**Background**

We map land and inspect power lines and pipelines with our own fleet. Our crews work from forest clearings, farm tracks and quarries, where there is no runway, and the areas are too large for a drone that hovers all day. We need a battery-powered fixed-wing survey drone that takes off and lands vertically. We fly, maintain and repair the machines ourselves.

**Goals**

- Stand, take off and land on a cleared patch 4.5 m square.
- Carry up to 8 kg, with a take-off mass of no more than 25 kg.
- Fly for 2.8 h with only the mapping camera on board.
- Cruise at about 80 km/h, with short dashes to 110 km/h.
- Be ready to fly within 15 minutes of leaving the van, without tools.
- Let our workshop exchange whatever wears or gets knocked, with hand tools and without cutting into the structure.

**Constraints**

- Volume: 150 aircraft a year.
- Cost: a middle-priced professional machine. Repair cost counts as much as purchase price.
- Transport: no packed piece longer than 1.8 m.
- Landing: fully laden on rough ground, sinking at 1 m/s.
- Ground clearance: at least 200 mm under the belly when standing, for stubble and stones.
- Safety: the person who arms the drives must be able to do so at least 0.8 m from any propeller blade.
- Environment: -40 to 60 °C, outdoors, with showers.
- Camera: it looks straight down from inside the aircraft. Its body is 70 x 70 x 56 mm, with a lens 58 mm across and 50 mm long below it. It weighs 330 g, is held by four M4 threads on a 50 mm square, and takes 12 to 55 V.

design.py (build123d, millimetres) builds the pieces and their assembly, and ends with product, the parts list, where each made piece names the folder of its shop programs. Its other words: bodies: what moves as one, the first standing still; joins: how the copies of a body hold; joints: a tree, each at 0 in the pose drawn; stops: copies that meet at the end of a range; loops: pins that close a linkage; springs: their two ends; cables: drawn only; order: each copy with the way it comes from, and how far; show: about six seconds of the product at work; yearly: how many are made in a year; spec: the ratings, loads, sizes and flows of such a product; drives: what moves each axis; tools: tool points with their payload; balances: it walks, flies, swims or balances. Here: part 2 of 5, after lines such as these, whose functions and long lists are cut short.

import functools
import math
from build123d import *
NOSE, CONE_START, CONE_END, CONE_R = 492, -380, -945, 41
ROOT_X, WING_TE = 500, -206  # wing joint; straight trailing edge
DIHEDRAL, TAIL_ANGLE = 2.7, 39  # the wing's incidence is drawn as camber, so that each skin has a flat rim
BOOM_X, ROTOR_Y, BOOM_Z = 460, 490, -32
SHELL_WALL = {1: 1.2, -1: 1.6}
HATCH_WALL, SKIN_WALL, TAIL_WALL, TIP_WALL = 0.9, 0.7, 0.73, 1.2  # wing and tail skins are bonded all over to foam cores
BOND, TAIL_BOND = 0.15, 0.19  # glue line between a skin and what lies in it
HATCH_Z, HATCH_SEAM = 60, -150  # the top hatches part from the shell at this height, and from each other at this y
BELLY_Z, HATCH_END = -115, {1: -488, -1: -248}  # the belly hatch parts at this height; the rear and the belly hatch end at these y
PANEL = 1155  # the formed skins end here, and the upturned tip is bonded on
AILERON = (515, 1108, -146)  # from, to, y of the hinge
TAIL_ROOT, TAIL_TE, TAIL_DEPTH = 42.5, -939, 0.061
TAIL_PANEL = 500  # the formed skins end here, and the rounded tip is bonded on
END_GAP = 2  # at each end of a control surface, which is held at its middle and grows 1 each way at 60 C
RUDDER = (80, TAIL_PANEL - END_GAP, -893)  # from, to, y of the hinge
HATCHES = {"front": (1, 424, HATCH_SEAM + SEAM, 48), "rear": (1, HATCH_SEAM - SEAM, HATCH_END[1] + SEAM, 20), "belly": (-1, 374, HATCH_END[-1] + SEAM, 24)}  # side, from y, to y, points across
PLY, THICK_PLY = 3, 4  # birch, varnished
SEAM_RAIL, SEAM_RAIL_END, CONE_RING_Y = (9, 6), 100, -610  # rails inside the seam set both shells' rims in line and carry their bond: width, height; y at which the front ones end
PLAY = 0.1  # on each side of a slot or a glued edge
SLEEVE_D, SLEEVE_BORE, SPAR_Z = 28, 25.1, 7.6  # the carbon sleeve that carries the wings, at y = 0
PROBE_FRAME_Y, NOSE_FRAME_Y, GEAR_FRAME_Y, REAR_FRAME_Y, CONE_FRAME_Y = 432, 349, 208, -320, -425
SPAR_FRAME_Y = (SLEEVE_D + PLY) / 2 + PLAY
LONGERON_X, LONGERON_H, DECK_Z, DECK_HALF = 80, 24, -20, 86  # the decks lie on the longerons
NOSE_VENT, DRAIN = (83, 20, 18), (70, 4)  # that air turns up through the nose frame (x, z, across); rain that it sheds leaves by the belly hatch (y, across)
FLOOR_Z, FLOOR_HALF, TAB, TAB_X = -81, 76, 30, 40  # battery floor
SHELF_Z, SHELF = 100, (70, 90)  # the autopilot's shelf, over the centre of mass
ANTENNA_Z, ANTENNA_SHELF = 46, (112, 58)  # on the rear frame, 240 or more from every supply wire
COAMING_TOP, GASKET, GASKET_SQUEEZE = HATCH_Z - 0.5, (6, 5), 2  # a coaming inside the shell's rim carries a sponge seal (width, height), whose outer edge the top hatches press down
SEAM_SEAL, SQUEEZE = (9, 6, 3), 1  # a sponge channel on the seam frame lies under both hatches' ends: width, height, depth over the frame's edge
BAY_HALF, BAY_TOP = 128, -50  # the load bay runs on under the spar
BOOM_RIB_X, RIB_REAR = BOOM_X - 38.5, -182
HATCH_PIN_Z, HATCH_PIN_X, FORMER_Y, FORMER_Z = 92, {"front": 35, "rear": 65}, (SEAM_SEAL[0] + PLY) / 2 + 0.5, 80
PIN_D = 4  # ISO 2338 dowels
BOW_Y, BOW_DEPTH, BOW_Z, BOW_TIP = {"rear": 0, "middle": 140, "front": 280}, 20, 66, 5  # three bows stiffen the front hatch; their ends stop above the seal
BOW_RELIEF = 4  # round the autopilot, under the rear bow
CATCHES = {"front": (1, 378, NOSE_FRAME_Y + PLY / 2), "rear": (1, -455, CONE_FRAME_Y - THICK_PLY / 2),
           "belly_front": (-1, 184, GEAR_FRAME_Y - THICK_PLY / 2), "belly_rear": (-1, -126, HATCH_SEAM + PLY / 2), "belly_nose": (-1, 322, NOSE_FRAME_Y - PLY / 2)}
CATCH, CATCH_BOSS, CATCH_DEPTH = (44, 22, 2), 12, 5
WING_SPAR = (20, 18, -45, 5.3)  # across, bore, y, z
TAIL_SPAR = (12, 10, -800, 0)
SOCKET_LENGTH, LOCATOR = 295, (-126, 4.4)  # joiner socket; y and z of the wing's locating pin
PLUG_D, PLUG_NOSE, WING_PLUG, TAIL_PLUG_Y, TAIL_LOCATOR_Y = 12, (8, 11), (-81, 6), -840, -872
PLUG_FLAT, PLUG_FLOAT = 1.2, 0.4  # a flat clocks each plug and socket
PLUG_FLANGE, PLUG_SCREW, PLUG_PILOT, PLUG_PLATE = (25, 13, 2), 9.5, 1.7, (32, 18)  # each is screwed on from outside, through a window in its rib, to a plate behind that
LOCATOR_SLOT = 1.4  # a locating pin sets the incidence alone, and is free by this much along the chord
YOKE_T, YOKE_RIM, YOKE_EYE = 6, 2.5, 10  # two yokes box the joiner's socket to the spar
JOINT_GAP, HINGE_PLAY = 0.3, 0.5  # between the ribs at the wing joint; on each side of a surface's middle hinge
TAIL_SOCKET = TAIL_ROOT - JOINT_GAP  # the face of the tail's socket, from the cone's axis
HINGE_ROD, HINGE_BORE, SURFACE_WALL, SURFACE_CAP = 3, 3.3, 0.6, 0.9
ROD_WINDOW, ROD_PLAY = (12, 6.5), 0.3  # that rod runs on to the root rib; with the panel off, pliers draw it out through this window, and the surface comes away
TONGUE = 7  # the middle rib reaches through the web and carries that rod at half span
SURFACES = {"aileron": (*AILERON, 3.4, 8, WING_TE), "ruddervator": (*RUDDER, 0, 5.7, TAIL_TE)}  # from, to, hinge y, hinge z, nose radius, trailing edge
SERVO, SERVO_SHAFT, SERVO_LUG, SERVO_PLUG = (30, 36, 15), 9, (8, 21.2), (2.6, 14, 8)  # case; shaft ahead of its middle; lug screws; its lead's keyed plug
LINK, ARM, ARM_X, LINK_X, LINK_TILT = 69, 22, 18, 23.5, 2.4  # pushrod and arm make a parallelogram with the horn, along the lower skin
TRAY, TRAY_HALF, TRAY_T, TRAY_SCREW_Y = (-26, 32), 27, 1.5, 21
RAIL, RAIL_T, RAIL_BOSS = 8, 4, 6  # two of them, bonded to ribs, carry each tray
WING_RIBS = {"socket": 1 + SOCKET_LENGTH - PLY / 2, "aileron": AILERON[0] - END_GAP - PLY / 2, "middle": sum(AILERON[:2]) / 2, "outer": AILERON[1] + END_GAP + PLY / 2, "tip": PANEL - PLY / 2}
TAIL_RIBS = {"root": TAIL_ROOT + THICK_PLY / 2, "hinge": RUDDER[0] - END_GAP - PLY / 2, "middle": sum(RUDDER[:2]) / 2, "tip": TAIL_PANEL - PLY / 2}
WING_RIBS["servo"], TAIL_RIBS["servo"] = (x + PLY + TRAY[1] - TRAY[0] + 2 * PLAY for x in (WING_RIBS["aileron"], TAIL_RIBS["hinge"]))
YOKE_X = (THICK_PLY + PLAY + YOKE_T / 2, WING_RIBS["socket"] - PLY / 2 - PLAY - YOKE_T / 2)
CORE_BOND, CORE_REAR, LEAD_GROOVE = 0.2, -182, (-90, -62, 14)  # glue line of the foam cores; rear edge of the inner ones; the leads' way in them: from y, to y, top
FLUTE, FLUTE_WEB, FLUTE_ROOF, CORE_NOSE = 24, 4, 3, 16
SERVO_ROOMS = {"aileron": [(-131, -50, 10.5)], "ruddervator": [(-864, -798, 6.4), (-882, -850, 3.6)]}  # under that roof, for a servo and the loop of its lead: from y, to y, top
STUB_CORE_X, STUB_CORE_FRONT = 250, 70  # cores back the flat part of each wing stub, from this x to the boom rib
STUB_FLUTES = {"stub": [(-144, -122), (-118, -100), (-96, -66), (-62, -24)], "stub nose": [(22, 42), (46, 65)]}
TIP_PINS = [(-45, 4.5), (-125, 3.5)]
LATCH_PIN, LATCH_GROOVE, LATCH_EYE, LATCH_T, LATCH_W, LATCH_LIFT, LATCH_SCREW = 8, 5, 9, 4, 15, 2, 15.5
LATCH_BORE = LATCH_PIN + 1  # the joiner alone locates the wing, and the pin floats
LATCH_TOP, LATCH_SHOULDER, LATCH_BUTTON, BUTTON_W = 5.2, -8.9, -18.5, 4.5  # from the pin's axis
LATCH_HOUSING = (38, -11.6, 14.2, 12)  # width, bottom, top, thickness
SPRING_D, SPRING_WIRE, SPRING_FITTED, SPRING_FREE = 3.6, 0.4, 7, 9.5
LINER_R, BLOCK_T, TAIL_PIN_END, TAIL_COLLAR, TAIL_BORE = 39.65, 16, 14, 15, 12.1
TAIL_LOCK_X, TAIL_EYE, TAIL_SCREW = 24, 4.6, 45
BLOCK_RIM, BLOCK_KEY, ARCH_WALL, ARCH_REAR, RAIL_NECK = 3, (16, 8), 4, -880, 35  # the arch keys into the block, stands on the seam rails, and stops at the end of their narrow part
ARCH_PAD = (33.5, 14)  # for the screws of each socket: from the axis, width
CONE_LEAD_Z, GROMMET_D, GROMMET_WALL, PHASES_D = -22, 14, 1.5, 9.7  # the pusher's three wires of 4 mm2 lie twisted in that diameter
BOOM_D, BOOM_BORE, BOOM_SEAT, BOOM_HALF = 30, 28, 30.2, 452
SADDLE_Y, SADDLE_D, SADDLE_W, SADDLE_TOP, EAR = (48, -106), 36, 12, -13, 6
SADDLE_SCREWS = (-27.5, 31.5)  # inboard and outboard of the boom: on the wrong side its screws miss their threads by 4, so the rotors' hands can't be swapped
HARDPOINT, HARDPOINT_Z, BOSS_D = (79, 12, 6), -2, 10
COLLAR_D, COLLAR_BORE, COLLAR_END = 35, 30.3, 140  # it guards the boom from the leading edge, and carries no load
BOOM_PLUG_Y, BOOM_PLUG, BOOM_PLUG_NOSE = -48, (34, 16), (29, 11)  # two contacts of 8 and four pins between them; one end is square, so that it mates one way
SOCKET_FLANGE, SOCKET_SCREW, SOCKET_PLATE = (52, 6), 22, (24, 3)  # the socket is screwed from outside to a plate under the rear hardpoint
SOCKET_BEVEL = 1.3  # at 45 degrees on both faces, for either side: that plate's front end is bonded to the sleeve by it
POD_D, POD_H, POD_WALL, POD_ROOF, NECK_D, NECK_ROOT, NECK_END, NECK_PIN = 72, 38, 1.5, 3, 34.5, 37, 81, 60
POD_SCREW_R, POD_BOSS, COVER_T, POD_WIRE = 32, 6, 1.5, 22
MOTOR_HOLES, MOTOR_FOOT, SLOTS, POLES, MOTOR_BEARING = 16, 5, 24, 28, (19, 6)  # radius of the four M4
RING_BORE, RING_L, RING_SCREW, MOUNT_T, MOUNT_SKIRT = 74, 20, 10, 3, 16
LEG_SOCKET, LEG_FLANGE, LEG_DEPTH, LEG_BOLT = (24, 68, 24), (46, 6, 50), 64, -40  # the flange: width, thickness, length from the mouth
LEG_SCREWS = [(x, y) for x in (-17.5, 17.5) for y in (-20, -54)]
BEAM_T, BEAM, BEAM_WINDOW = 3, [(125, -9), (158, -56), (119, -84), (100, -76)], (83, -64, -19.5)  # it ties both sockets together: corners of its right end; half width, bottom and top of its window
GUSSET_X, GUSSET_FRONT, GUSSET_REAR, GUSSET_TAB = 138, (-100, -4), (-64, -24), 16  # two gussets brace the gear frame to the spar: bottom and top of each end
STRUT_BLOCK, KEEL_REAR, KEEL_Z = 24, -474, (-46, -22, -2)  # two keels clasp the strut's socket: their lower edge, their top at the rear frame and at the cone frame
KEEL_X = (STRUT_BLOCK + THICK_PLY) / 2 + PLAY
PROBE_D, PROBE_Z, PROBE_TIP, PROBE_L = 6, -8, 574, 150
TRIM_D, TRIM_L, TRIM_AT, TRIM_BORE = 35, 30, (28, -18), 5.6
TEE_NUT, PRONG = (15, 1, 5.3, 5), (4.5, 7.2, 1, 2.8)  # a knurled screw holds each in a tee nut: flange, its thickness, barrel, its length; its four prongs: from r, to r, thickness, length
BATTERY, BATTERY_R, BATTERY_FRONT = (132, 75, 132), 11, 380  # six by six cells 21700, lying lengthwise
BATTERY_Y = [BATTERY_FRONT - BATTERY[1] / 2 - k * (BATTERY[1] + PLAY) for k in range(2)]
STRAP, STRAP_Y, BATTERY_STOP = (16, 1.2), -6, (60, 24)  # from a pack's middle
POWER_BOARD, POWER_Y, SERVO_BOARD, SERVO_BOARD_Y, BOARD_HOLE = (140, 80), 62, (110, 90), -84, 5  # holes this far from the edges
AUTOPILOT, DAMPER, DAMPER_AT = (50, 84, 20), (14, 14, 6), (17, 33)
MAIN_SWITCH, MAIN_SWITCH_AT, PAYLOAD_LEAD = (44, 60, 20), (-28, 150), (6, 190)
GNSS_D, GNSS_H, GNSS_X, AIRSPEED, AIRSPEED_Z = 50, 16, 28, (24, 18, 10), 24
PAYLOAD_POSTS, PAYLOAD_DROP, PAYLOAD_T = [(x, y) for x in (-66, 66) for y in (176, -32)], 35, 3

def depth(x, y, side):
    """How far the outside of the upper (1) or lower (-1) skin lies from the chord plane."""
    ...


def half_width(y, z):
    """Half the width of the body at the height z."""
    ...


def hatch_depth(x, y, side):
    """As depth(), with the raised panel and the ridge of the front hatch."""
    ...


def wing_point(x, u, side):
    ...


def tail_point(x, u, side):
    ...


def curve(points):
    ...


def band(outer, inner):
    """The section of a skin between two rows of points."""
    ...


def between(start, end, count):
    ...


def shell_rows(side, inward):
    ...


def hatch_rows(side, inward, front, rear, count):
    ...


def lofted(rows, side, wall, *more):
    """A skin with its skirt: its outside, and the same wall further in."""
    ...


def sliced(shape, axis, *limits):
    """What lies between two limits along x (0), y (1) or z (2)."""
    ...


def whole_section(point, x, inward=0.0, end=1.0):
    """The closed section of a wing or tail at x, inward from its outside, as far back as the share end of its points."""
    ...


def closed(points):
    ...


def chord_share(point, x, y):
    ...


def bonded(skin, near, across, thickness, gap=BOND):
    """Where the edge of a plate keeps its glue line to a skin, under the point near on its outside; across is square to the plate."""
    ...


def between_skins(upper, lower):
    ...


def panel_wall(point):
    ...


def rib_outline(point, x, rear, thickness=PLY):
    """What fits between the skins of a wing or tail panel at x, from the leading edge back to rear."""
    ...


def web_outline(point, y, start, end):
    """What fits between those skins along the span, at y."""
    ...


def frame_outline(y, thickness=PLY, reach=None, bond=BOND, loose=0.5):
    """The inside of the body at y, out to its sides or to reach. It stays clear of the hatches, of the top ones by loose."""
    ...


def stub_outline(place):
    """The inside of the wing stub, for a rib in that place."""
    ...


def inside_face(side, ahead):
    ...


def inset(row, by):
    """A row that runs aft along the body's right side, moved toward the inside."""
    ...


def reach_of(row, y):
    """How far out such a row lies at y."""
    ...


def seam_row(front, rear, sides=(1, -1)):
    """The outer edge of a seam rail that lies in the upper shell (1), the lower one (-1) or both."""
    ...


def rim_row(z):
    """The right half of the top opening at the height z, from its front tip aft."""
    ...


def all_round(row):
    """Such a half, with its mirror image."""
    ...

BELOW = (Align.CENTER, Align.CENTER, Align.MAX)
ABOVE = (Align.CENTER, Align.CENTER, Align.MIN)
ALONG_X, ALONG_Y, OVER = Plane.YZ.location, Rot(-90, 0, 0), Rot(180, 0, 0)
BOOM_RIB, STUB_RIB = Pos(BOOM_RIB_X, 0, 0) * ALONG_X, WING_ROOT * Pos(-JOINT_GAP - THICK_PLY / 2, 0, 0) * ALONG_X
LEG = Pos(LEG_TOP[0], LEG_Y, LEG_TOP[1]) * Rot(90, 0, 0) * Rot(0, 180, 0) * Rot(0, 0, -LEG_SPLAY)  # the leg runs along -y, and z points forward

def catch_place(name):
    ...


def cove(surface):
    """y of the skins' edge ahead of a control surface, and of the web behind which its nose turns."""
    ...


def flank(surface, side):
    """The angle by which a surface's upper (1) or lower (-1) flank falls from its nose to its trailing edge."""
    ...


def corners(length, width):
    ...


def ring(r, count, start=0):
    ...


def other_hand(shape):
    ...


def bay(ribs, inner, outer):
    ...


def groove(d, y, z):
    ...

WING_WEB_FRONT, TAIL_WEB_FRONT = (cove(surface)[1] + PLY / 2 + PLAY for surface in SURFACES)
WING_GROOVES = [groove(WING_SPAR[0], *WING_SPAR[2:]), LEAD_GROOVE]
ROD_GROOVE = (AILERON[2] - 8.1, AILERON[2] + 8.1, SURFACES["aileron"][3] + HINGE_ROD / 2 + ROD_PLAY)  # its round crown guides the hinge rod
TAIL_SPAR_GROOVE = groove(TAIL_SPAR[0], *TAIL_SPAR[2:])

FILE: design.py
CORES = {  # section, from x, to x, rear edge, and the grooves in the underside
    "root": (wing_point, YOKE_X[0] + YOKE_T / 2 + PLAY, YOKE_X[1] - YOKE_T / 2 - PLAY, CORE_REAR, [*WING_GROOVES, ROD_GROOVE, groove(SLEEVE_D, 0, SPAR_Z)]),
    "inner": (wing_point, *bay(WING_RIBS, "socket", "aileron"), CORE_REAR, [*WING_GROOVES, ROD_GROOVE]),
    "servo": (wing_point, *bay(WING_RIBS, "aileron", "servo"), WING_WEB_FRONT, [*WING_GROOVES, *SERVO_ROOMS["aileron"]]),
    "middle": (wing_point, *bay(WING_RIBS, "servo", "middle"), WING_WEB_FRONT, WING_GROOVES),
    "outer": (wing_point, *bay(WING_RIBS, "middle", "outer"), WING_WEB_FRONT, WING_GROOVES),
    "tail servo": (tail_point, *bay(TAIL_RIBS, "hinge", "servo"), TAIL_WEB_FRONT, [TAIL_SPAR_GROOVE, *SERVO_ROOMS["ruddervator"]]),
    "inner tail": (tail_point, *bay(TAIL_RIBS, "servo", "middle"), TAIL_WEB_FRONT, [TAIL_SPAR_GROOVE]),
    "outer tail": (tail_point, *bay(TAIL_RIBS, "middle", "tip"), TAIL_WEB_FRONT, []),
}
GROOVE_R = {wing_point: 8, tail_point: 5}


def core_grooves(name):
    """Its grooves, and flutes over the width that they leave."""
    point, start, end, rear, grooves = CORES[name]
    r, flutes = GROOVE_R[point], []
    starts, ends = sorted(y0 for y0, _, _ in grooves), sorted(y1 for _, y1, _ in grooves)
    for low, high in zip([rear, *ends], [*starts, point(end, 0, 1).Y - CORE_NOSE + FLUTE_WEB]):
        places = between(low, high - FLUTE_WEB, max(math.ceil((high - low - FLUTE_WEB) / (FLUTE + FLUTE_WEB) - 0.1), 1))
        flutes += [(a + FLUTE_WEB, b) for a, b in zip(places, places[1:]) if b - a - FLUTE_WEB > 2 * r]
    roof = lambda y: point(end, chord_share(point, end, y), 1).Z - panel_wall(point) - CORE_BOND - FLUTE_ROOF
    return grooves + [(y0, y1, round(min(roof(y0 + r / 2), roof(y1 - r / 2)), 1)) for y0, y1 in flutes]


def core_blank(name):
    """The inside of the skins, a little beyond the core's ends and its rear edge."""
    point, start, end, rear, _ = CORES[name]
    share = max(chord_share(point, x, rear - 8) for x in (start, end))
    rows = [whole_section(point, x, panel_wall(point) + CORE_BOND, share) for x in between(start - 2, end + 2, 8)]
    return Solid.make_loft([Wire([curve(row), Edge.make_line(row[-1], row[0])]) for row in rows])


@functools.cache
def core(name):
    point, start, end, rear, _ = CORES[name]
    with BuildPart() as part:
        add(sliced(sliced(core_blank(name), 0, start, end), 1, rear, NOSE))
        for y0, y1, top in core_grooves(name):
            extrude(Plane.YZ * window(y0, -40, y1, top, GROOVE_R[point]), amount=PANEL, dir=(1, 0, 0), mode=Mode.SUBTRACT)
    return part.part


def make_right_root_core():
    return core("root")


def make_left_root_core():
    return other_hand(core("root"))


def make_right_inner_core():
    return core("inner")


def make_left_inner_core():
    return other_hand(core("inner"))


def make_right_servo_core():
    return core("servo")


def make_left_servo_core():
    return other_hand(core("servo"))


def make_right_middle_core():
    return core("middle")


def make_left_middle_core():
    return other_hand(core("middle"))


def make_right_outer_core():
    return core("outer")


def make_left_outer_core():
    return other_hand(core("outer"))


def make_right_tail_servo_core():
    return core("tail servo")


def make_left_tail_servo_core():
    return other_hand(core("tail servo"))


def make_inner_tail_core():
    return core("inner tail")


def make_outer_tail_core():
    return core("outer tail")


STUB_REACH = BOOM_RIB_X - THICK_PLY / 2 - PLAY
STUB_CORES = {"stub": (HATCH_SEAM + PLY / 2 + PLAY, -SPAR_FRAME_Y - PLY / 2 - PLAY), "stub nose": (SPAR_FRAME_Y + PLY / 2 + PLAY, STUB_CORE_FRONT)}  # from y, to y


def stub_point(x, y, side):
    """On the upper (1) or lower (-1) face of a core in the right stub."""
    at, normal = inside_face(side, True).find_intersection_points(Axis((x, y, 0), (0, 0, side)))[0]
    return at - Vector(0, 0, side * CORE_BOND / abs(normal.Z))


@functools.cache
def stub_blank(name):
    """The inside of the shells, a little beyond the core all round."""
    rear, front = STUB_CORES[name]
    return Solid.make_loft([band(*([stub_point(x, y, side) for y in between(rear - 3, front + 3, 12)] for side in (1, -1))) for x in between(STUB_CORE_X - 3, STUB_REACH + 3, 16)])


def stub_grooves(name):
    r = GROOVE_R[wing_point]
    return [(y0, y1, round(min(stub_point(STUB_REACH, y, 1).Z for y in (y0 + r / 2, y1 - r / 2)) - FLUTE_ROOF, 1)) for y0, y1 in STUB_FLUTES[name]]


@functools.cache
def stub_core(name):
    blank = stub_blank(name)
    with BuildPart() as part:
        add(sliced(sliced(blank, 0, STUB_CORE_X, STUB_REACH), 1, *STUB_CORES[name]))
        for y0, y1, top in stub_grooves(name):
            extrude(Plane.YZ * window(y0, -80, y1, top, GROOVE_R[wing_point]), amount=ROOT_X, dir=(1, 0, 0), mode=Mode.SUBTRACT)
    return part.part


def make_right_stub_core():
    return stub_core("stub")


def make_left_stub_core():
    return other_hand(stub_core("stub"))


def make_right_stub_nose_core():
    return stub_core("stub nose")


def make_left_stub_nose_core():
    return other_hand(stub_core("stub nose"))


# ---------------------------------------------------------------- frames and decks
def slots(places, width, height):
    """In a sketch: slots for what is width by height."""
    return [Pos(x, y) * Face.make_rect(width + 2 * PLAY, height + 2 * PLAY) for x, y in places]


def window(x0, y0, x1, y1, r=10):
    face = Pos((x0 + x1) / 2, (y0 + y1) / 2) * Face.make_rect(abs(x1 - x0), abs(y1 - y0))
    return face.fillet_2d(r, face.vertices()) if r else face


def holes(places, d):
    return [Pos(x, y) * Face(Wire.make_circle(d / 2)) for x, y in places]


def pair(x, y):
    return [(x, y), (-x, y)]


def keyed(place, d):
    """The section of a plug or socket, with its flat toward -x."""
    return Pos(*place) * (Face(Wire.make_circle(d / 2)) - window(-d, -d, PLUG_FLAT - d / 2, d, 0)).face()


def plug_window(x, y):
    length, width, _ = (size / 2 + 2 * PLAY for size in PLUG_FLANGE)
    return window(x - length, y - width, x + length, y + width, width - 0.1)


def locator_slot(x, y):
    r = PIN_D / 2 + 0.15
    return window(x - r - LOCATOR_SLOT / 2, y - r, x + r + LOCATOR_SLOT / 2, y + r, r - 0.1)


def plate(outline, cuts, thickness=PLY, lugs=()):
    """A flat piece about z = 0: its outline and lugs, less what is cut out of it."""
    with BuildPart() as part:
        with BuildSketch():
            add([outline, *lugs])
            for cut in cuts:
                add(cut, mode=Mode.SUBTRACT)
        extrude(amount=thickness / 2, both=True)
    return part.part


LONGERON_SLOTS = slots(pair(LONGERON_X, DECK_Z - LONGERON_H / 2), THICK_PLY, LONGERON_H)
FLOOR_SLOTS = slots(pair(TAB_X, FLOOR_Z + PLY / 2), TAB, PLY)
FRONT_RAIL, REAR_RAIL = (PROBE_FRAME_Y - PLY / 2 - 1, SEAM_RAIL_END), (CONE_FRAME_Y + THICK_PLY / 2, CONE_END + RING_L + PLAY)  # the firewall ring stops on the rear ones
GASKET_Z = COAMING_TOP + PLAY + GASKET[1] - GASKET_SQUEEZE  # its outer edge meets the hatches at this height


def rail_notches(rail, y, thickness=PLY):
    inner = inset(seam_row(*rail), SEAM_RAIL[0])
    x = min(reach_of(inner, min(y + way * thickness / 2, inner[0].Y)) for way in (1, -1)) - PLAY
    return [window(way * x, -SEAM_RAIL[1] / 2 - PLAY, way * ROOT_X, SEAM_RAIL[1] / 2 + PLAY, 0) for way in (1, -1)]


def coaming_notches(y, thickness=PLY):
    x = min(reach_of(inset(rim_row(GASKET_Z), GASKET[0]), y + way * thickness / 2) for way in (1, -1)) - 0.5
    return [window(way * x, COAMING_TOP - PLY - PLAY, way * ROOT_X, 200, 0) for way in (1, -1)]


def seam_rail(outer, inner, cuts=(), thickness=SEAM_RAIL[1]):
    edges = [Edge.make_spline(outer), Edge.make_line(outer[-1], inner[-1]), Edge.make_spline(inner[::-1]), Edge.make_line(inner[0], outer[0])]
    return plate(Face(Wire(edges)), cuts, thickness)


def front_seam_rail(side):
    """Each front rail has two layers, cut to the upper and to the lower shell."""
    return seam_rail(seam_row(*FRONT_RAIL, (side,)), inset(seam_row(*FRONT_RAIL), SEAM_RAIL[0]), thickness=SEAM_RAIL[1] / 2)


def make_upper_seam_rail():
    return front_seam_rail(1)


def make_lower_seam_rail():
    return front_seam_rail(-1)


def make_rear_seam_rail():
    return seam_rail(row := seam_row(*REAR_RAIL), inset(row, SEAM_RAIL[0]), [window(0, ARCH_REAR - PLAY, RAIL_NECK, TAIL_SPAR[2] + BLOCK_T, 0), *holes([(RAIL_NECK - 1.5, TAIL_SPAR[2])], 6)])  # the tail's screw passes


def make_coaming():
    return plate(all_round(inset(rim_row(COAMING_TOP), BOND)), [all_round(inset(rim_row(GASKET_Z), GASKET[0]))])


def make_hatch_seal():
    return plate(all_round(rim_row(GASKET_Z)), [all_round(inset(rim_row(GASKET_Z), GASKET[0]))], GASKET[1])


def seam_frame_outline():
    return frame_outline(HATCH_SEAM, PLY, STUB_REACH, loose=SEAM_SEAL[2] - SQUEEZE)


def make_seam_seal():
    half, frame = half_width(HATCH_SEAM, HATCH_Z - 6), seam_frame_outline()
    outside = [Vector(x, HATCH_SEAM, depth(x, HATCH_SEAM, 1)) for x in between(-half, half, 40)]
    outer, inner = ([Vector(p.X, p.Z) for p in (bonded(lofted(shell_rows, 1, SHELL_WALL[1]), q, Vector(0, 1, 0), 0, gap - SQUEEZE) for q in outside)] for gap in (0, SEAM_SEAL[1]))
    with BuildPart() as part:
        with BuildSketch():
            add(between_skins(outer, inner))
            add(window(-ROOT_X, 0, ROOT_X, COAMING_TOP + GASKET[1] + 2 * PLAY, 0), mode=Mode.SUBTRACT)
        extrude(amount=SEAM_SEAL[0] / 2, both=True)
        extrude(frame, amount=PLY / 2 + PLAY, both=True, mode=Mode.SUBTRACT)
    return part.part


def prongs(more=0.0):
    """In a sketch: those of a tee nut, or with more the slits that they stand in, which open into its hole."""
    inner, outer, thickness, _ = PRONG
    return [Rot(0, 0, a) * window(0 if more else inner, -thickness / 2 - more, outer + more, thickness / 2 + more, 0) for a in (45, 135, 225, 315)]


def make_probe_frame():
    nuts = holes(pair(*TRIM_AT), TEE_NUT[2] + 2 * PLAY) + [Pos(*at) * slit for at in pair(*TRIM_AT) for slit in prongs(PLAY)]
    return plate(frame_outline(PROBE_FRAME_Y, bond=PLAY), holes([(0, PROBE_Z)], PROBE_D + 2 * PLAY) + nuts)


def make_nose_frame():
    half = BATTERY[0] / 2 + 1
    packs = [window(-half, FLOOR_Z, half, FLOOR_Z + PLY + BATTERY[2] + 1, BATTERY_R), window(-half, FLOOR_Z - PLAY, half, 0, 0)]
    return plate(frame_outline(NOSE_FRAME_Y, bond=PLAY), LONGERON_SLOTS + packs + holes(pair(*NOSE_VENT[:2]), NOSE_VENT[2]) + rail_notches(FRONT_RAIL, NOSE_FRAME_Y) + coaming_notches(NOSE_FRAME_Y))


def on_legs(places):
    return [(way * p.X, p.Z) for x, y in places for p in [(LEG * Pos(x, y)).position] for way in (1, -1)]


LEG_BOLT_HOLES = holes(on_legs([(0, LEG_BOLT)]), 4.3)
GUSSET_TABS = [GUSSET_FRONT[0] + GUSSET_TAB / 2, GUSSET_FRONT[1] - GUSSET_TAB / 2]


def make_gear_frame():
    windows = [window(-156, 16, 156, 160), window(-ROOT_X, COAMING_TOP - PLY - PLAY, ROOT_X, 160, 0), window(-62, BEAM_WINDOW[1], 62, BEAM_WINDOW[2] - 3), window(-88, -144, 88, -96, 20)]
    tabs = slots([p for z in GUSSET_TABS for p in pair(GUSSET_X, z)], PLY, GUSSET_TAB)
    return plate(frame_outline(GEAR_FRAME_Y, THICK_PLY, bond=PLAY / 2), LONGERON_SLOTS + FLOOR_SLOTS + windows + tabs + LEG_BOLT_HOLES + holes(on_legs(LEG_SCREWS), 8.5) + rail_notches(FRONT_RAIL, GEAR_FRAME_Y, THICK_PLY), THICK_PLY)


def make_gear_beam():
    half, bottom, top = BEAM_WINDOW
    outline = Face(Wire.make_polygon([*BEAM[::-1], *((-x, z) for x, z in BEAM)]))
    return plate(outline.fillet_2d(3, outline.vertices()), [window(-half, bottom, half, top, 1.5)] + LEG_BOLT_HOLES + holes(on_legs(LEG_SCREWS), 4.3), BEAM_T)


def make_gear_gusset():
    front, rear = GEAR_FRAME_Y - THICK_PLY / 2 - PLAY, SPAR_FRAME_Y + PLY / 2 + PLAY
    outline = Face(Wire.make_polygon([(rear, GUSSET_REAR[0]), (front, GUSSET_FRONT[0]), (front, GUSSET_FRONT[1]), (rear, GUSSET_REAR[1])]))
    tabs = [window(front - 5, z - GUSSET_TAB / 2, front + THICK_PLY, z + GUSSET_TAB / 2, 0) for z in GUSSET_TABS] + [window(rear - PLY, GUSSET_REAR[0], rear + 5, GUSSET_REAR[1], 0)]
    return plate(outline, holes([(160, -50)], 46) + holes([(100, -47.5)], 32), lugs=tabs)


def spar_frame(y, cuts=()):
    tower, shoulder = 70, COAMING_TOP - PLY - PLAY
    above = Face(Wire.make_polygon([(-260, shoulder), (-130, shoulder), (-tower, SHELF_Z), (tower, SHELF_Z), (130, shoulder), (260, shoulder), (260, 200), (-260, 200)]))
    windows = [above, window(-BAY_HALF, -260, BAY_HALF, BAY_TOP), window(-260, -260, 260, BELLY_Z + 3, 0), window(-68, 26, 68, 82), window(-64, -34, 64, -8), *holes(pair(172, 32), 26)]
    return plate(frame_outline(y, PLY, STUB_REACH), [*LONGERON_SLOTS, *windows, *holes(pair(174, -42), 50), *holes(pair(112, 32), 28), *cuts])


def make_front_spar_frame():
    return spar_frame(SPAR_FRAME_Y, slots(pair(GUSSET_X, sum(GUSSET_REAR) / 2), PLY, GUSSET_REAR[1] - GUSSET_REAR[0]))


def make_rear_spar_frame():
    return spar_frame(-SPAR_FRAME_Y)


def make_seam_frame():
    pins = [p for x in HATCH_PIN_X.values() for p in pair(x, HATCH_PIN_Z)]
    windows = [window(-120, -10, 120, 70, 40), window(-100, -116, 100, -54, 25)]
    return plate(seam_frame_outline(), LONGERON_SLOTS + coaming_notches(HATCH_SEAM) + windows + holes(pins, PIN_D + 0.4) + holes(pair(165, 0), 44))


def keel_slots(top):
    return slots(pair(KEEL_X, (KEEL_Z[0] + top) / 2), THICK_PLY, top - KEEL_Z[0])


def make_rear_frame():
    shelf = slots([(0, ANTENNA_Z + PLY / 2)], 2 * TAB, PLY)
    return plate(frame_outline(REAR_FRAME_Y, bond=PLAY / 2), LONGERON_SLOTS + keel_slots(KEEL_Z[1]) + shelf + coaming_notches(REAR_FRAME_Y) + [window(-70, -14, 70, 34, 20)] + holes(pair(48, -50), 26))


def make_cone_frame():
    notches = coaming_notches(CONE_FRAME_Y, THICK_PLY) + rail_notches(REAR_RAIL, CONE_FRAME_Y, THICK_PLY)
    return plate(frame_outline(CONE_FRAME_Y, THICK_PLY), keel_slots(KEEL_Z[2]) + holes(pair(44, 0), 34) + notches, THICK_PLY)


def make_cone_ring():
    return plate(frame_outline(CONE_RING_Y), holes([(0, 0)], 66) + rail_notches(REAR_RAIL, CONE_RING_Y))


def make_keel():
    bottom, tab, top = KEEL_Z
    front, shoulder = REAR_FRAME_Y + PLY / 2, REAR_FRAME_Y - PLY / 2 - PLAY
    corners = [(KEEL_REAR, bottom), (front, bottom), (front, tab), (shoulder, tab), (shoulder, tab + 4), (CONE_FRAME_Y + THICK_PLY, top), (KEEL_REAR, top)]
    return plate(Face(Wire.make_polygon(corners)), [], THICK_PLY)


def former(name):
    """Bonded in a top hatch at the seam; its pins go into the seam frame."""
    side, *rows = HATCHES[name]
    y, half = HATCH_SEAM + FORMER_Y * (1 if name == "front" else -1), half_width(HATCH_SEAM, FORMER_Z - 6)
    edge = [bonded(lofted(hatch_rows, side, HATCH_WALL, *rows), Vector(x, y, depth(x, y, side)), Vector(0, 1, 0), PLY) for x in between(-half, half, 30)]
    pins = holes(pair(HATCH_PIN_X[name], HATCH_PIN_Z), PIN_D + PLAY)
    return plate(Face(closed([Vector(p.X, p.Z) for p in edge])), [window(-200, 0, 200, FORMER_Z, 0), window(-200, 0, 18 - half, 200, 0), window(half - 18, 0, 200, 200, 0)] + pins)


def make_front_former():
    return former("front")


def make_rear_former():
    return former("rear")


def hatch_bow(name, cuts=()):
    """Bonded across the front hatch, so that the suction over the hump can't spread it and lift its sides."""
    side, *rows = HATCHES["front"]
    y = BOW_Y[name]
    half, tip = half_width(y, BOW_Z), half_width(y, BOW_Z + BOW_TIP)
    edge = [bonded(lofted(hatch_rows, side, HATCH_WALL, *rows), Vector(x, y, hatch_depth(x, y, side)), Vector(0, 1, 0), PLY) for x in between(-half, half, 96)]
    under = [Vector(x, depth(x, y, side) - BOW_DEPTH) for x in between(-half, half, 24)]
    ends = [window(-ROOT_X, 0, ROOT_X, BOW_Z, 0), *(window(way * tip, 0, way * ROOT_X, 200, 0) for way in (1, -1))]
    return plate(between_skins([Vector(p.X, p.Z) for p in edge], under), [*ends, *cuts])


def make_rear_bow():
    half = AUTOPILOT[0] / 2 + BOW_RELIEF
    return hatch_bow("rear", [window(-half, 0, half, PILOT_Z + AUTOPILOT[2] + BOW_RELIEF, BOW_RELIEF)])


def make_middle_bow():
    return hatch_bow("middle")


def make_front_bow():
    return hatch_bow("front")


def make_longeron():
    return plate(window(REAR_FRAME_Y - PLY / 2, DECK_Z - LONGERON_H, NOSE_FRAME_Y + PLY / 2, DECK_Z, 0), holes([(y, DECK_Z - LONGERON_H / 2) for y in (-275, -235, -195, -110, -60, 60, 110, 160)], 10), THICK_PLY)


def deck(front, rear, cuts, thickness=PLY):
    return plate(window(-DECK_HALF, rear + PLAY, DECK_HALF, front - PLAY, 2), cuts, thickness)


def make_front_deck():
    screws = holes([(x, POWER_Y + y) for x, y in corners(*POWER_BOARD)], 3.2) + holes([p for p in PAYLOAD_POSTS if p[1] > 0], 4.3)
    return deck(GEAR_FRAME_Y - THICK_PLY / 2, SPAR_FRAME_Y + PLY / 2, screws + [window(-56, POWER_Y - 32, 56, POWER_Y + 38)] + holes([PAYLOAD_LEAD], 14))


def make_middle_deck():
    screws = holes([(x, SERVO_BOARD_Y + y) for x, y in corners(*SERVO_BOARD)], 3.2) + holes([p for p in PAYLOAD_POSTS if p[1] < 0], 4.3)
    return deck(-SPAR_FRAME_Y - PLY / 2, HATCH_SEAM + PLY / 2, screws + [window(-38, SERVO_BOARD_Y - 36, 38, SERVO_BOARD_Y + 36)])


STOP_Y = BATTERY_FRONT + PLAY + PLY / 2


def make_battery_floor():
    front, rear = NOSE_FRAME_Y - PLY / 2 - PLAY, GEAR_FRAME_Y + THICK_PLY / 2 + PLAY
    with BuildPart() as part:
        with BuildSketch():
            add(window(-FLOOR_HALF, rear, FLOOR_HALF, front, 2))
            Polygon((-BATTERY[0] / 2, front - 1), (BATTERY[0] / 2, front - 1), (BATTERY[0] / 2, front + 2 * PLY), (BATTERY_STOP[0] / 2, STOP_Y + 6), (-BATTERY_STOP[0] / 2, STOP_Y + 6), (-BATTERY[0] / 2, front + 2 * PLY), align=None)
            with Locations(*pair(TAB_X, rear)):
                Rectangle(TAB, 2 * THICK_PLY)
            with Locations(*(p for y in BATTERY_Y for p in pair(FLOOR_HALF, y + STRAP_Y))):
                Rectangle(2 * (FLOOR_HALF - BATTERY[0] / 2 - PLAY), STRAP[0] + 1, mode=Mode.SUBTRACT)  # the straps lie in these notches
            with Locations(*pair(TAB_X - 10, sum(BATTERY_Y) / 2 + STRAP_Y)):
                Circle(20, mode=Mode.SUBTRACT)
            add(slots([(0, STOP_Y)], TAB, PLY), mode=Mode.SUBTRACT)
        extrude(amount=PLY / 2, both=True)
    return part.part


def make_battery_stop():
    return plate(window(-BATTERY_STOP[0] / 2, PLAY, BATTERY_STOP[0] / 2, BATTERY_STOP[1], 2), [], lugs=[window(-TAB / 2, -PLY, TAB / 2, PLY, 0)])


def make_autopilot_shelf():
    return plate(window(-SHELF[0] / 2, -SHELF[1] / 2, SHELF[0] / 2, SHELF[1] / 2, 8), holes([(0, 0)], 24))


ANTENNA_Y = REAR_FRAME_Y + PLY / 2 + PLAY + ANTENNA_SHELF[1] / 2


def make_antenna_shelf():
    x, y = (size / 2 for size in ANTENNA_SHELF)
    return plate(window(-x, -y, x, y, 12), holes(pair(GNSS_X, 0), 24), lugs=[window(-TAB, -y - PLY - PLAY, TAB, PLY - y, 0)])


def stub_cuts(more):
    """For the sleeve and the two hardpoints, which pass through both ribs of a stub; more is their room in the height of a rib that leans."""
    r = SLEEVE_D / 2 + PLAY
    return [window(-r, SPAR_Z - r - more / 2, r, SPAR_Z + r + more / 2, r - 0.05) if more else holes([(0, SPAR_Z)], 2 * r)[0], *slots([(y, HARDPOINT_Z + HARDPOINT[2] / 2) for y in SADDLE_Y], HARDPOINT[1], HARDPOINT[2] + more)]


def make_boom_rib():
    return plate(stub_outline(BOOM_RIB), stub_cuts(0) + holes([WING_PLUG], 14) + holes([WING_SPAR[2:]], 16), THICK_PLY)

def make_stub_rib():
    _, _, y, z = WING_SPAR
    latch = holes([(y, z)], LATCH_BORE + 0.3) + holes([(y - LATCH_SCREW, z), (y + LATCH_SCREW, z)], 3.2)
    return plate(stub_outline(STUB_RIB), stub_cuts(0.5) + latch + [plug_window(*WING_PLUG), locator_slot(*LOCATOR)], THICK_PLY)


def plug_seat():
    """The way for a plug's or a socket's body, and the pilots for its two 2.2 tapping screws."""
    return [keyed((0, 0), PLUG_D + 2 * PLAY), *holes(pair(PLUG_SCREW, 0), PLUG_PILOT)]


def plug_plate(cuts):
    x, y = (size / 2 for size in PLUG_PLATE)
    return plate(window(-x, -y, x, y, y - 1), cuts, THICK_PLY)


def make_plug_plate():
    return plug_plate(plug_seat())


# ---------------------------------------------------------------- ribs and webs
SOCKET_HOLE = holes([(0, SPAR_Z)], SLEEVE_D + 2 * PLAY)
SPAR_HOLE = holes([WING_SPAR[2:]], WING_SPAR[0] + 2 * PLAY)
LEAD_SLOT = [window(-86, 2.5, -60, 9.5, 3)]


def hinge_hole(surface):
    return holes([SURFACES[surface][2:4]], HINGE_ROD + PLAY)


def rod_window(surface):
    (y, z), (length, width) = SURFACES[surface][2:4], ROD_WINDOW
    return [window(y - length / 2, z - width / 2, y + length / 2, z + width / 2, 3)]


def tongue(surface):
    y, z = SURFACES[surface][2:4]
    return holes([(y, z)], TONGUE) + [window(y, z - TONGUE / 2, cove(surface)[1] + PLY, z + TONGUE / 2, 0)]


def tongue_slot(surface):
    start, end, _, z, *_ = SURFACES[surface]
    return slots([((start + end) / 2, z)], PLY, TONGUE)


def make_wing_root_rib():
    _, _, y, z = WING_SPAR
    screws = holes([(y - LATCH_SCREW, z), (y + LATCH_SCREW, z)], 6.3)  # room for the heads of the latch's screws
    return plate(rib_outline(wing_point, THICK_PLY / 2, RIB_REAR, THICK_PLY), SOCKET_HOLE + SPAR_HOLE + screws + [plug_window(*WING_PLUG)] + rod_window("aileron") + holes([LOCATOR], PIN_D + PLAY), THICK_PLY)


def make_wing_socket_rib():
    return plate(rib_outline(wing_point, WING_RIBS["socket"], RIB_REAR), SOCKET_HOLE + SPAR_HOLE + LEAD_SLOT + hinge_hole("aileron") + holes([(42, 5), (-104, 5)], 14))


def make_wing_aileron_rib():
    return plate(rib_outline(wing_point, WING_RIBS["aileron"], RIB_REAR), SPAR_HOLE + LEAD_SLOT + hinge_hole("aileron") + [window(-24, -2, 50, 14, 7)])


def make_wing_servo_rib():
    return plate(rib_outline(wing_point, WING_RIBS["servo"], WING_WEB_FRONT), SPAR_HOLE + LEAD_SLOT + [window(-24, -2, 50, 14, 7)])


def make_wing_middle_rib():
    return plate(rib_outline(wing_point, WING_RIBS["middle"], WING_WEB_FRONT), SPAR_HOLE + LEAD_SLOT + hinge_hole("aileron") + [window(-24, -2, 28, 12, 6)], lugs=tongue("aileron"))


def make_wing_outer_rib():
    return plate(rib_outline(wing_point, WING_RIBS["outer"], RIB_REAR), SPAR_HOLE + LEAD_SLOT + hinge_hole("aileron"))


def make_wing_tip_rib():
    return plate(rib_outline(wing_point, WING_RIBS["tip"], RIB_REAR), holes(TIP_PINS, PIN_D + PLAY) + [window(-108, 0, -62, 9, 4)])


def make_wing_web():
    return plate(web_outline(wing_point, cove("aileron")[1], AILERON[0] - END_GAP + PLAY, AILERON[1] + END_GAP - PLAY), tongue_slot("aileron"))


TAIL_SPAR_HOLE = holes([TAIL_SPAR[2:]], TAIL_SPAR[0] + 2 * PLAY)
TAIL_RIB_REAR = TAIL_TE + 22


def make_tail_root_rib():
    fittings = [plug_window(TAIL_PLUG_Y, 0)] + rod_window("ruddervator") + holes([(TAIL_LOCATOR_Y, 0)], PIN_D + PLAY)
    return plate(rib_outline(tail_point, TAIL_RIBS["root"], TAIL_RIB_REAR, THICK_PLY), TAIL_SPAR_HOLE + fittings, THICK_PLY)


def make_tail_hinge_rib():
    return plate(rib_outline(tail_point, TAIL_RIBS["hinge"], TAIL_RIB_REAR), TAIL_SPAR_HOLE + hinge_hole("ruddervator") + holes([(TAIL_PLUG_Y, 0), (-772, 0)], 9))


def make_tail_servo_rib():
    return plate(rib_outline(tail_point, TAIL_RIBS["servo"], TAIL_WEB_FRONT), TAIL_SPAR_HOLE + holes([(-778, 0)], 9))


def make_tail_middle_rib():
    return plate(rib_outline(tail_point, TAIL_RIBS["middle"], TAIL_WEB_FRONT), TAIL_SPAR_HOLE + hinge_hole("ruddervator"), lugs=tongue("ruddervator"))


def make_tail_tip_rib():
    return plate(rib_outline(tail_point, TAIL_RIBS["tip"], TAIL_WEB_FRONT), [])


def make_tail_web():
    return plate(web_outline(tail_point, cove("ruddervator")[1], RUDDER[0] - END_GAP + PLAY, TAIL_PANEL), tongue_slot("ruddervator"))


YOKE_PITCH = math.hypot(WING_SPAR[2], WING_SPAR[3] - SPAR_Z)
YOKE_BORES = [(0, SLEEVE_D + PLAY), (YOKE_PITCH, WING_SPAR[0] + PLAY)]


def yoke_outline():
    (_, big), (x, small) = ((x, d / 2 + YOKE_RIM) for x, d in YOKE_BORES)
    lean = (big - small) / x
    up, down = (Vector(lean, way * math.sqrt(1 - lean**2)) for way in (1, -1))
    far = Vector(x, 0)
    return Face(Wire([Edge.make_three_point_arc(up * big, (-big, 0), down * big), Edge.make_line(down * big, far + down * small),
                      Edge.make_three_point_arc(far + down * small, (x + small, 0), far + up * small), Edge.make_line(far + up * small, up * big)]))


YOKE_EYE_X = (YOKE_PITCH + (SLEEVE_D - WING_SPAR[0]) / 2) / 2


def make_spar_yoke():
    return plate(yoke_outline(), [holes([(x, 0)], d)[0] for x, d in [*YOKE_BORES, (YOKE_EYE_X, YOKE_EYE)]], YOKE_T)


def make_joiner_stop():
    return plate(holes([(0, 0)], SLEEVE_BORE - 2 * PLAY)[0], holes([(0, 0)], 6))


def make_servo_rail():
    with BuildPart() as part:
        with BuildSketch():
            add(window(-RAIL / 2, -TRAY_HALF, RAIL / 2, TRAY_HALF, 3))
        extrude(amount=RAIL_T)
        with GridLocations(0, 2 * TRAY_SCREW_Y, 1, 2):
            Cylinder(RAIL / 2 - 1, RAIL_BOSS, align=ABOVE)
            Cylinder(0.85, RAIL_BOSS, align=ABOVE, mode=Mode.SUBTRACT)  # for a 2.2 tapping screw
    return part.part


# ---------------------------------------------------------------- servo fittings and keepers
TRAY_SCREWS = [(x, y) for x in (TRAY[0] + RAIL / 2, TRAY[1] - RAIL / 2) for y in (-TRAY_SCREW_Y, TRAY_SCREW_Y)]
LUG_SCREWS = [(x * SERVO_LUG[0], y * SERVO_LUG[1]) for x in (-1, 1) for y in (-1, 1)]
LUG_T, LUG_W = 2, 24


def make_servo_tray():
    floor = -SERVO[2] / 2
    with BuildPart() as part:
        with BuildSketch(Plane.XY.offset(floor)):
            add(window(TRAY[0], -TRAY_HALF, TRAY[1], TRAY_HALF, 3))
            with Locations((ARM_X, 0)):
                SlotOverall(42, 4.4, rotation=90, mode=Mode.SUBTRACT)  # for the arm, on either wing
            add(holes(TRAY_SCREWS, 2.4), mode=Mode.SUBTRACT)
        extrude(amount=-TRAY_T)
        with BuildSketch(Plane.XY.offset(floor)):
            with GridLocations(0, 2 * SERVO_LUG[1], 1, 2):
                Rectangle(LUG_W, 2 * (SERVO_LUG[1] - SERVO[1] / 2 - 0.2))
            add(holes(LUG_SCREWS, 1.7), mode=Mode.SUBTRACT)
        extrude(amount=-floor - LUG_T / 2)
    return part.part


def horn(surface):
    """Bonded under a control surface; z = 0 is its hinge, and its foot lies on the lower flank."""
    foot, lean = -SURFACES[surface][4] - PLAY, math.radians(flank(surface, -1) - LINK_TILT)
    pin = (ARM * math.sin(lean), -ARM * math.cos(lean))
    with BuildPart() as part:
        with BuildSketch(Plane.XY.offset(foot)):
            add(window(-8, -26, 8, -2, 2))
        extrude(amount=-1.2)
        with BuildSketch(Plane.YZ):
            Polygon((-24, foot), (pin[0] - 2.3, pin[1] - 2.7), (pin[0] + 3.2, pin[1] + 1.4), (-2, foot - 1.2), (-2, foot), align=None)
            with Locations(pin):
                Circle(3.6)
                Circle(1.3, mode=Mode.SUBTRACT)
        extrude(amount=1.5, both=True)
    return part.part


def make_aileron_horn():
    return horn("aileron")


def make_ruddervator_horn():
    return horn("ruddervator")


def keeper(name):
    """Bonded to a frame under a catch; z = 0 is the outside of the hatch."""
    place, wall = Plane(catch_place(name)), CATCHES[name][2]
    wall += math.copysign(PLAY, place.origin.Y - wall)
    on_frame = lambda z: ((wall - place.origin.Y - z * place.z_dir.Y) / place.y_dir.Y, z)
    far = -math.copysign(7, on_frame(-CATCH_DEPTH)[0])
    with BuildPart() as part:
        with BuildSketch(Plane.YZ):
            points = [(far, -CATCH_DEPTH), on_frame(-CATCH_DEPTH), on_frame(-CATCH_DEPTH - 22), (far, -CATCH_DEPTH - 10)]
            Polygon(*(points if far > 0 else points[::-1]), align=None)
        extrude(amount=8, both=True)
        with Locations((0, 0, -CATCH_DEPTH)):
            Cylinder(2.5, 30, align=BELOW, mode=Mode.SUBTRACT)  # for an M4 heat-set insert
    return part.part


def make_front_keeper():
    return keeper("front")


def make_rear_keeper():
    return keeper("rear")


def make_belly_front_keeper():
    return keeper("belly_front")


def make_belly_rear_keeper():
    return keeper("belly_rear")


def make_belly_nose_keeper():
    return keeper("belly_nose")


def make_catch_plate():
    with BuildPart() as part:
        with BuildSketch(Plane.XY.offset(PLAY)):
            SlotOverall(CATCH[0], CATCH[1], rotation=90)
        extrude(amount=CATCH[2])
        with Locations((0, 0, PLAY)):
            Cylinder(CATCH_BOSS / 2, CATCH_DEPTH + PLAY, align=BELOW)
        Cylinder(2.15, 20, mode=Mode.SUBTRACT)
    return part.part


# ---------------------------------------------------------------- wing latch and tail root
LATCH_CHANNEL = LATCH_T + 0.3
LATCH_ROOMS = [window(-LATCH_W / 2 - 0.2, LATCH_SHOULDER, LATCH_W / 2 + 0.2, LATCH_TOP + LATCH_LIFT, 1.6),  # for the plate,
               window(-SPRING_D / 2 - 0.3, 0, SPRING_D / 2 + 0.3, LATCH_TOP + SPRING_FITTED, 1.05),  # its spring
               window(-BUTTON_W / 2 - 0.3, LATCH_HOUSING[1] - 3, BUTTON_W / 2 + 0.3, 0, 0)]  # and its button


def make_latch_housing():
    width, bottom, top, thickness = LATCH_HOUSING
    with BuildPart() as part:
        with BuildSketch():
            add(window(-width / 2, bottom, width / 2, top, 4))
            Circle(LATCH_BORE / 2, mode=Mode.SUBTRACT)
            add(holes(pair(LATCH_SCREW, 0), 3), mode=Mode.SUBTRACT)  # tapped M3
        extrude(amount=-thickness)
        for room in LATCH_ROOMS:
            extrude(room, amount=LATCH_CHANNEL, dir=(0, 0, -1), mode=Mode.SUBTRACT)
    return part.part


def make_latch_plate():
    with BuildPart() as part:
        with BuildSketch():
            add(window(-LATCH_W / 2, LATCH_SHOULDER, LATCH_W / 2, LATCH_TOP, 2))
            add(window(-BUTTON_W / 2, LATCH_BUTTON, BUTTON_W / 2, LATCH_SHOULDER + 2, 1.5))
            with Locations((0, (LATCH_GROOVE - LATCH_EYE) / 2 + 0.05)):
                Circle(LATCH_EYE / 2, mode=Mode.SUBTRACT)
        extrude(amount=LATCH_T / 2, both=True)
    return part.part


def turned(profile):
    """A round piece about z from its half section (radius, z)."""
    with BuildPart() as part:
        with BuildSketch(Plane.XZ):
            add(Face(Wire.make_polygon(profile)))
        revolve(axis=Axis.Z)
    return part.part


LATCH_PLUG = JOINT_GAP + THICK_PLY
LATCH_PIN_PROFILE = [(0, -11.3), (1.8, -11.3), (LATCH_PIN / 2, -7.3), (LATCH_PIN / 2, -LATCH_CHANNEL), (LATCH_GROOVE / 2, -LATCH_CHANNEL), (LATCH_GROOVE / 2, 0), (LATCH_PIN / 2, 0),
                     (LATCH_PIN / 2, LATCH_PLUG), (WING_SPAR[1] / 2 - 0.05, LATCH_PLUG), (WING_SPAR[1] / 2 - 0.05, LATCH_PLUG + 14), (0, LATCH_PLUG + 14)]
BLOCK_FLAT, BLOCK_NOTCH, BLOCK_HUB = 37, -13, (-5, 8.5)  # the tail block's flats, and the metal that stays under its hub and over each pin
TAIL_PIN_PROFILE = [(0, TAIL_PIN_END), (TAIL_SPAR[0] / 2 - 1, TAIL_PIN_END), (TAIL_SPAR[0] / 2, TAIL_PIN_END + 1), (TAIL_SPAR[0] / 2, BLOCK_FLAT), (TAIL_COLLAR / 2, BLOCK_FLAT), (TAIL_COLLAR / 2, TAIL_ROOT),
                    (TAIL_SPAR[1] / 2 - 0.05, TAIL_ROOT), (TAIL_SPAR[1] / 2 - 0.05, TAIL_ROOT + 30), (0, TAIL_ROOT + 30)]


def make_latch_pin():
    return turned(LATCH_PIN_PROFILE)


def make_tail_pin():
    """It is bonded into the spar with the lock screw's place held in a jig."""
    blank = turned(TAIL_PIN_PROFILE)
    with BuildPart() as part:
        add(blank)
        with Locations(Pos(0, 0, TAIL_LOCK_X) * ALONG_Y):
            Cylinder(TAIL_EYE / 2, TAIL_COLLAR, mode=Mode.SUBTRACT)
    return part.part


def tail_block_outline():
    arms = [Rot(0, 0, TAIL_ANGLE), Rot(0, 180, 0) * Rot(0, 0, TAIL_ANGLE)]
    with BuildSketch() as above:
        Circle(LINER_R - BLOCK_RIM)
        add([arm * window(-50, -50, 50, BLOCK_HUB[1], 0) for arm in arms], mode=Mode.SUBTRACT)
        fillet(above.vertices().filter_by(lambda v: v.Y < LINER_R - BLOCK_RIM - 1), 3.5)
    with BuildSketch() as below:
        Circle(LINER_R - BLOCK_RIM)
        for cut in [window(-50, BLOCK_HUB[0], 50, 50, 0), *(arm * window(TAIL_LOCK_X - 7 - BLOCK_RIM, -50, 50, 50, 0) for arm in arms)]:
            add(cut, mode=Mode.SUBTRACT)
        fillet(below.vertices(), 3.5)
    with BuildSketch() as sketch:
        Circle(LINER_R)
        with BuildSketch(mode=Mode.SUBTRACT):
            with Locations(Rot(0, 0, TAIL_ANGLE)):
                add(window(BLOCK_FLAT, -20, 50, 20, 0))  # the pin's bore starts on this flat
                add(window(TAIL_LOCK_X - 7, -50, 50, BLOCK_NOTCH, 4))  # and the screw's on this one
            mirror(about=Plane.YZ)
        for cut in (above.sketch, below.sketch, window(-BLOCK_KEY[0] / 2 - PLAY, LINER_R - 10, BLOCK_KEY[0] / 2 + PLAY, 50, 0)):  # leads and cooling air pass; the arch's key
            add(cut, mode=Mode.SUBTRACT)
    return sketch.sketch


def make_tail_block():
    outline = tail_block_outline()
    with BuildPart() as part:
        extrude(outline, amount=BLOCK_T / 2, both=True)
        with BuildPart(mode=Mode.SUBTRACT):
            with Locations(Rot(0, 0, TAIL_ANGLE) * Pos(TAIL_PIN_END - 1, 0, 0) * ALONG_X):
                Cylinder(TAIL_BORE / 2, 30, align=ABOVE)
            with Locations(Rot(0, 0, TAIL_ANGLE) * Pos(TAIL_LOCK_X, 0, 0) * ALONG_Y):
                Cylinder(2, 15, align=BELOW)  # tapped M4
            mirror(about=Plane.YZ)
    return part.part


ARCH_L = TAIL_SPAR[2] - BLOCK_T / 2 - PLAY - ARCH_REAR


def make_socket_arch():
    """It holds both tail panels' sockets and takes their locating pins; z = 0 is its rear end, and it runs toward -z."""
    foot, inner = SEAM_RAIL[1] / 2 + PLAY, LINER_R - ARCH_WALL
    socket, flange, pin = plug_seat(), plug_window(0, 0), locator_slot(0, 0)
    with BuildPart() as part:
        with BuildSketch():
            Circle(LINER_R)
            Circle(inner, mode=Mode.SUBTRACT)
            add(window(-50, -50, 50, foot, 0), mode=Mode.SUBTRACT)
            for way in (1, -1):
                add(window(way * (RAIL_NECK - 2), -foot, way * (RAIL_NECK - 2 * PLAY), foot + 3, 0))  # a lip inside each rail
                add(window(way * (RAIL_NECK - 2), foot, way * (inner + 1), foot + 3, 0))
            add([Rot(0, 0, a) * window(ARCH_PAD[0], -ARCH_PAD[1] / 2, inner + 1, ARCH_PAD[1] / 2, 0) for a in (TAIL_ANGLE, 180 - TAIL_ANGLE)])
        extrude(amount=ARCH_L, dir=(0, 0, -1))
        with BuildSketch(Plane.XY.offset(-ARCH_L)):
            Circle(LINER_R)
            Circle(inner, mode=Mode.SUBTRACT)
            add(window(-BLOCK_KEY[0] / 2, 0, BLOCK_KEY[0] / 2, 50, 0), mode=Mode.INTERSECT)
        extrude(amount=BLOCK_KEY[1], dir=(0, 0, -1))
        for a in (TAIL_ANGLE, 180 - TAIL_ANGLE):
            out = Vector(1, 0, 0).rotate(Axis.Z, a)
            at = lambda y, r: Plane(out * r + Vector(0, 0, ARCH_REAR - y), (0, 0, -1), out)
            for cut in socket:
                extrude(at(TAIL_PLUG_Y, ARCH_PAD[0]) * cut, amount=10, dir=out, mode=Mode.SUBTRACT)
            extrude(at(TAIL_PLUG_Y, TAIL_SOCKET - THICK_PLY) * flange, amount=10, dir=out, mode=Mode.SUBTRACT)
            extrude(at(TAIL_LOCATOR_Y, inner - 3) * pin, amount=10, dir=out, mode=Mode.SUBTRACT)
    return part.part


# ---------------------------------------------------------------- boom fittings
def make_hardpoint():
    with BuildPart() as part:
        Box(*HARDPOINT, align=ABOVE)
        with Locations(*((x, 0) for x in SADDLE_SCREWS)):
            Cylinder(BOSS_D / 2, HARDPOINT_Z - SADDLE_TOP, align=BELOW)
            Cylinder(2, 40, mode=Mode.SUBTRACT)  # tapped M4
    return part.part


def one_way(length, width):
    """The section of a boom's plug: round toward +y, square toward -y."""
    return (window(-width / 2, -length / 2, width / 2, length / 2, width / 2 - 0.5) + window(-width / 2, -length / 2, width / 2, 0, 1.5)).face()


SOCKET_SCREWS = [(0, -SOCKET_SCREW), (0, SOCKET_SCREW)]
SOCKET_SEAT = HARDPOINT_Z - PLAY - SOCKET_PLATE[1]
SOCKET_FRONT = SPAR_Z - HARDPOINT_Z + PLAY - (SLEEVE_D / 2 + PLAY) * math.sqrt(2) + SOCKET_BEVEL - BOOM_PLUG_Y


def socket_plate_blank():
    """About its socket; the rear hardpoint's bosses locate it, and its other end lies under the sleeve."""
    rear, half = SADDLE_Y[1] - BOOM_PLUG_Y, SOCKET_PLATE[0] / 2
    cuts = [one_way(*(size + 0.3 for size in BOOM_PLUG)), *holes([(x, rear) for x in SADDLE_SCREWS], BOSS_D + 2 * PLAY)]
    return plate(window(-half, rear, half, SOCKET_FRONT, 2), cuts, SOCKET_PLATE[1], [window(SADDLE_SCREWS[0] - 8, rear - 1.5, SADDLE_SCREWS[1] + 1, rear + 8, 1)])


def make_socket_plate():
    blank = socket_plate_blank()
    with BuildPart() as part:
        add(blank)
        with BuildSketch(Plane.YZ):
            with Locations(*((SOCKET_FRONT, side * SOCKET_PLATE[1] / 2) for side in (1, -1))):
                RegularPolygon(SOCKET_BEVEL, 4)
        extrude(amount=SOCKET_PLATE[0], both=True, mode=Mode.SUBTRACT)
        with Locations(*SOCKET_SCREWS):
            Cylinder(1.5, 10, mode=Mode.SUBTRACT)  # tapped M3
    return part.part


def saddle_outline():
    top = SADDLE_TOP - BOOM_Z
    with BuildSketch() as sketch:
        Circle(SADDLE_D / 2)
        add(window(SADDLE_SCREWS[0] - 5.5, top - EAR, SADDLE_SCREWS[1] + 5.5, top, 1))
        fillet(sketch.vertices().filter_by(lambda v: abs(v.Y - top + EAR) < 0.01 and abs(v.X) < SADDLE_D / 2), 3.5)
        Circle(BOOM_SEAT / 2, mode=Mode.SUBTRACT)
    return sketch.sketch


def make_saddle():
    outline = saddle_outline()
    with BuildPart() as part:
        extrude(outline, amount=SADDLE_W / 2, both=True)
        with Locations(*(Pos(x, SADDLE_TOP - BOOM_Z, 0) * ALONG_Y for x in SADDLE_SCREWS)):
            Cylinder(2.2, 2 * EAR + 1, mode=Mode.SUBTRACT)
        with Locations(ALONG_Y):
            Cylinder(1.5, SADDLE_D, align=BELOW, mode=Mode.SUBTRACT)  # tapped M3; that screw pins the saddle to the boom
    return part.part


def tube(d, bore, length):
    with BuildPart() as part:
        with BuildSketch():
            Circle(d / 2)
            if bore:
                Circle(bore / 2, mode=Mode.SUBTRACT)
        extrude(amount=length)
    return part.part


COLLAR_START = SADDLE_Y[0] + SADDLE_W / 2 + PLAY


def make_boom_collar():
    return tube(COLLAR_D, COLLAR_BORE, COLLAR_END - COLLAR_START)


def pod_outline():
    with BuildSketch() as sketch:
        Circle(POD_D / 2)
        add(window(-POD_H / 2, -NECK_ROOT, POD_H / 2, 0, 0))
        fillet(sketch.vertices().filter_by(lambda v: -NECK_ROOT + 1 < v.Y < 0 and abs(abs(v.X) - POD_H / 2) < 0.01), 8)
    return sketch.sketch


def pod_room():
    with BuildSketch() as sketch:
        Circle(POD_D / 2 - POD_WALL)
        add(holes(ring(POD_SCREW_R, 4, 45), POD_BOSS), mode=Mode.SUBTRACT)
        fillet(sketch.vertices().filter_by(lambda v: abs(math.hypot(v.X, v.Y) - POD_D / 2 + POD_WALL) < 0.01 and min(abs(v.X), abs(v.Y)) > 1), 5.5)
    return sketch.sketch


def make_pod():
    """Its neck points to -y, and it is open below."""
    outline, room = pod_outline(), pod_room()
    with BuildPart() as part:
        extrude(outline, amount=POD_H / 2, both=True)
        with BuildSketch(Plane.XZ.offset(NECK_ROOT)):
            Circle(NECK_D / 2)
        extrude(amount=NECK_END - NECK_ROOT)
        extrude(Pos(0, 0, -POD_H / 2) * room, amount=POD_H - POD_ROOF, mode=Mode.SUBTRACT)
        with Locations(Pos(0, BOOM_HALF - ROTOR_Y, 0) * ALONG_Y):
            Cylinder(BOOM_SEAT / 2, NECK_END, align=BELOW, mode=Mode.SUBTRACT)
            Cylinder(10, 20, align=ABOVE, mode=Mode.SUBTRACT)  # for the leads
        with BuildSketch(Plane.XY.offset(POD_H / 2)):
            add(holes(ring(MOTOR_HOLES, 4, 45), 4.3) + holes([(0, 0)], 12) + holes([(0, -POD_WIRE)], GROMMET_D))
        extrude(amount=-POD_ROOF, mode=Mode.SUBTRACT)
        with BuildSketch(Plane.XY.offset(-POD_H / 2)):
            add(holes(ring(POD_SCREW_R, 4, 45), 3))  # tapped M3
        extrude(amount=9, mode=Mode.SUBTRACT)
        with Locations((0, -NECK_PIN, 0)):
            Cylinder(1.5, POD_H, align=BELOW, mode=Mode.SUBTRACT)  # tapped M3; that screw pins the pod to the boom
    return part.part


def make_pod_cover():
    return plate(holes([(0, 0)], POD_D)[0], holes(ring(POD_SCREW_R, 4, 45), 3.3) + holes(ring(POD_SCREW_R - 1, 4), 4), COVER_T)
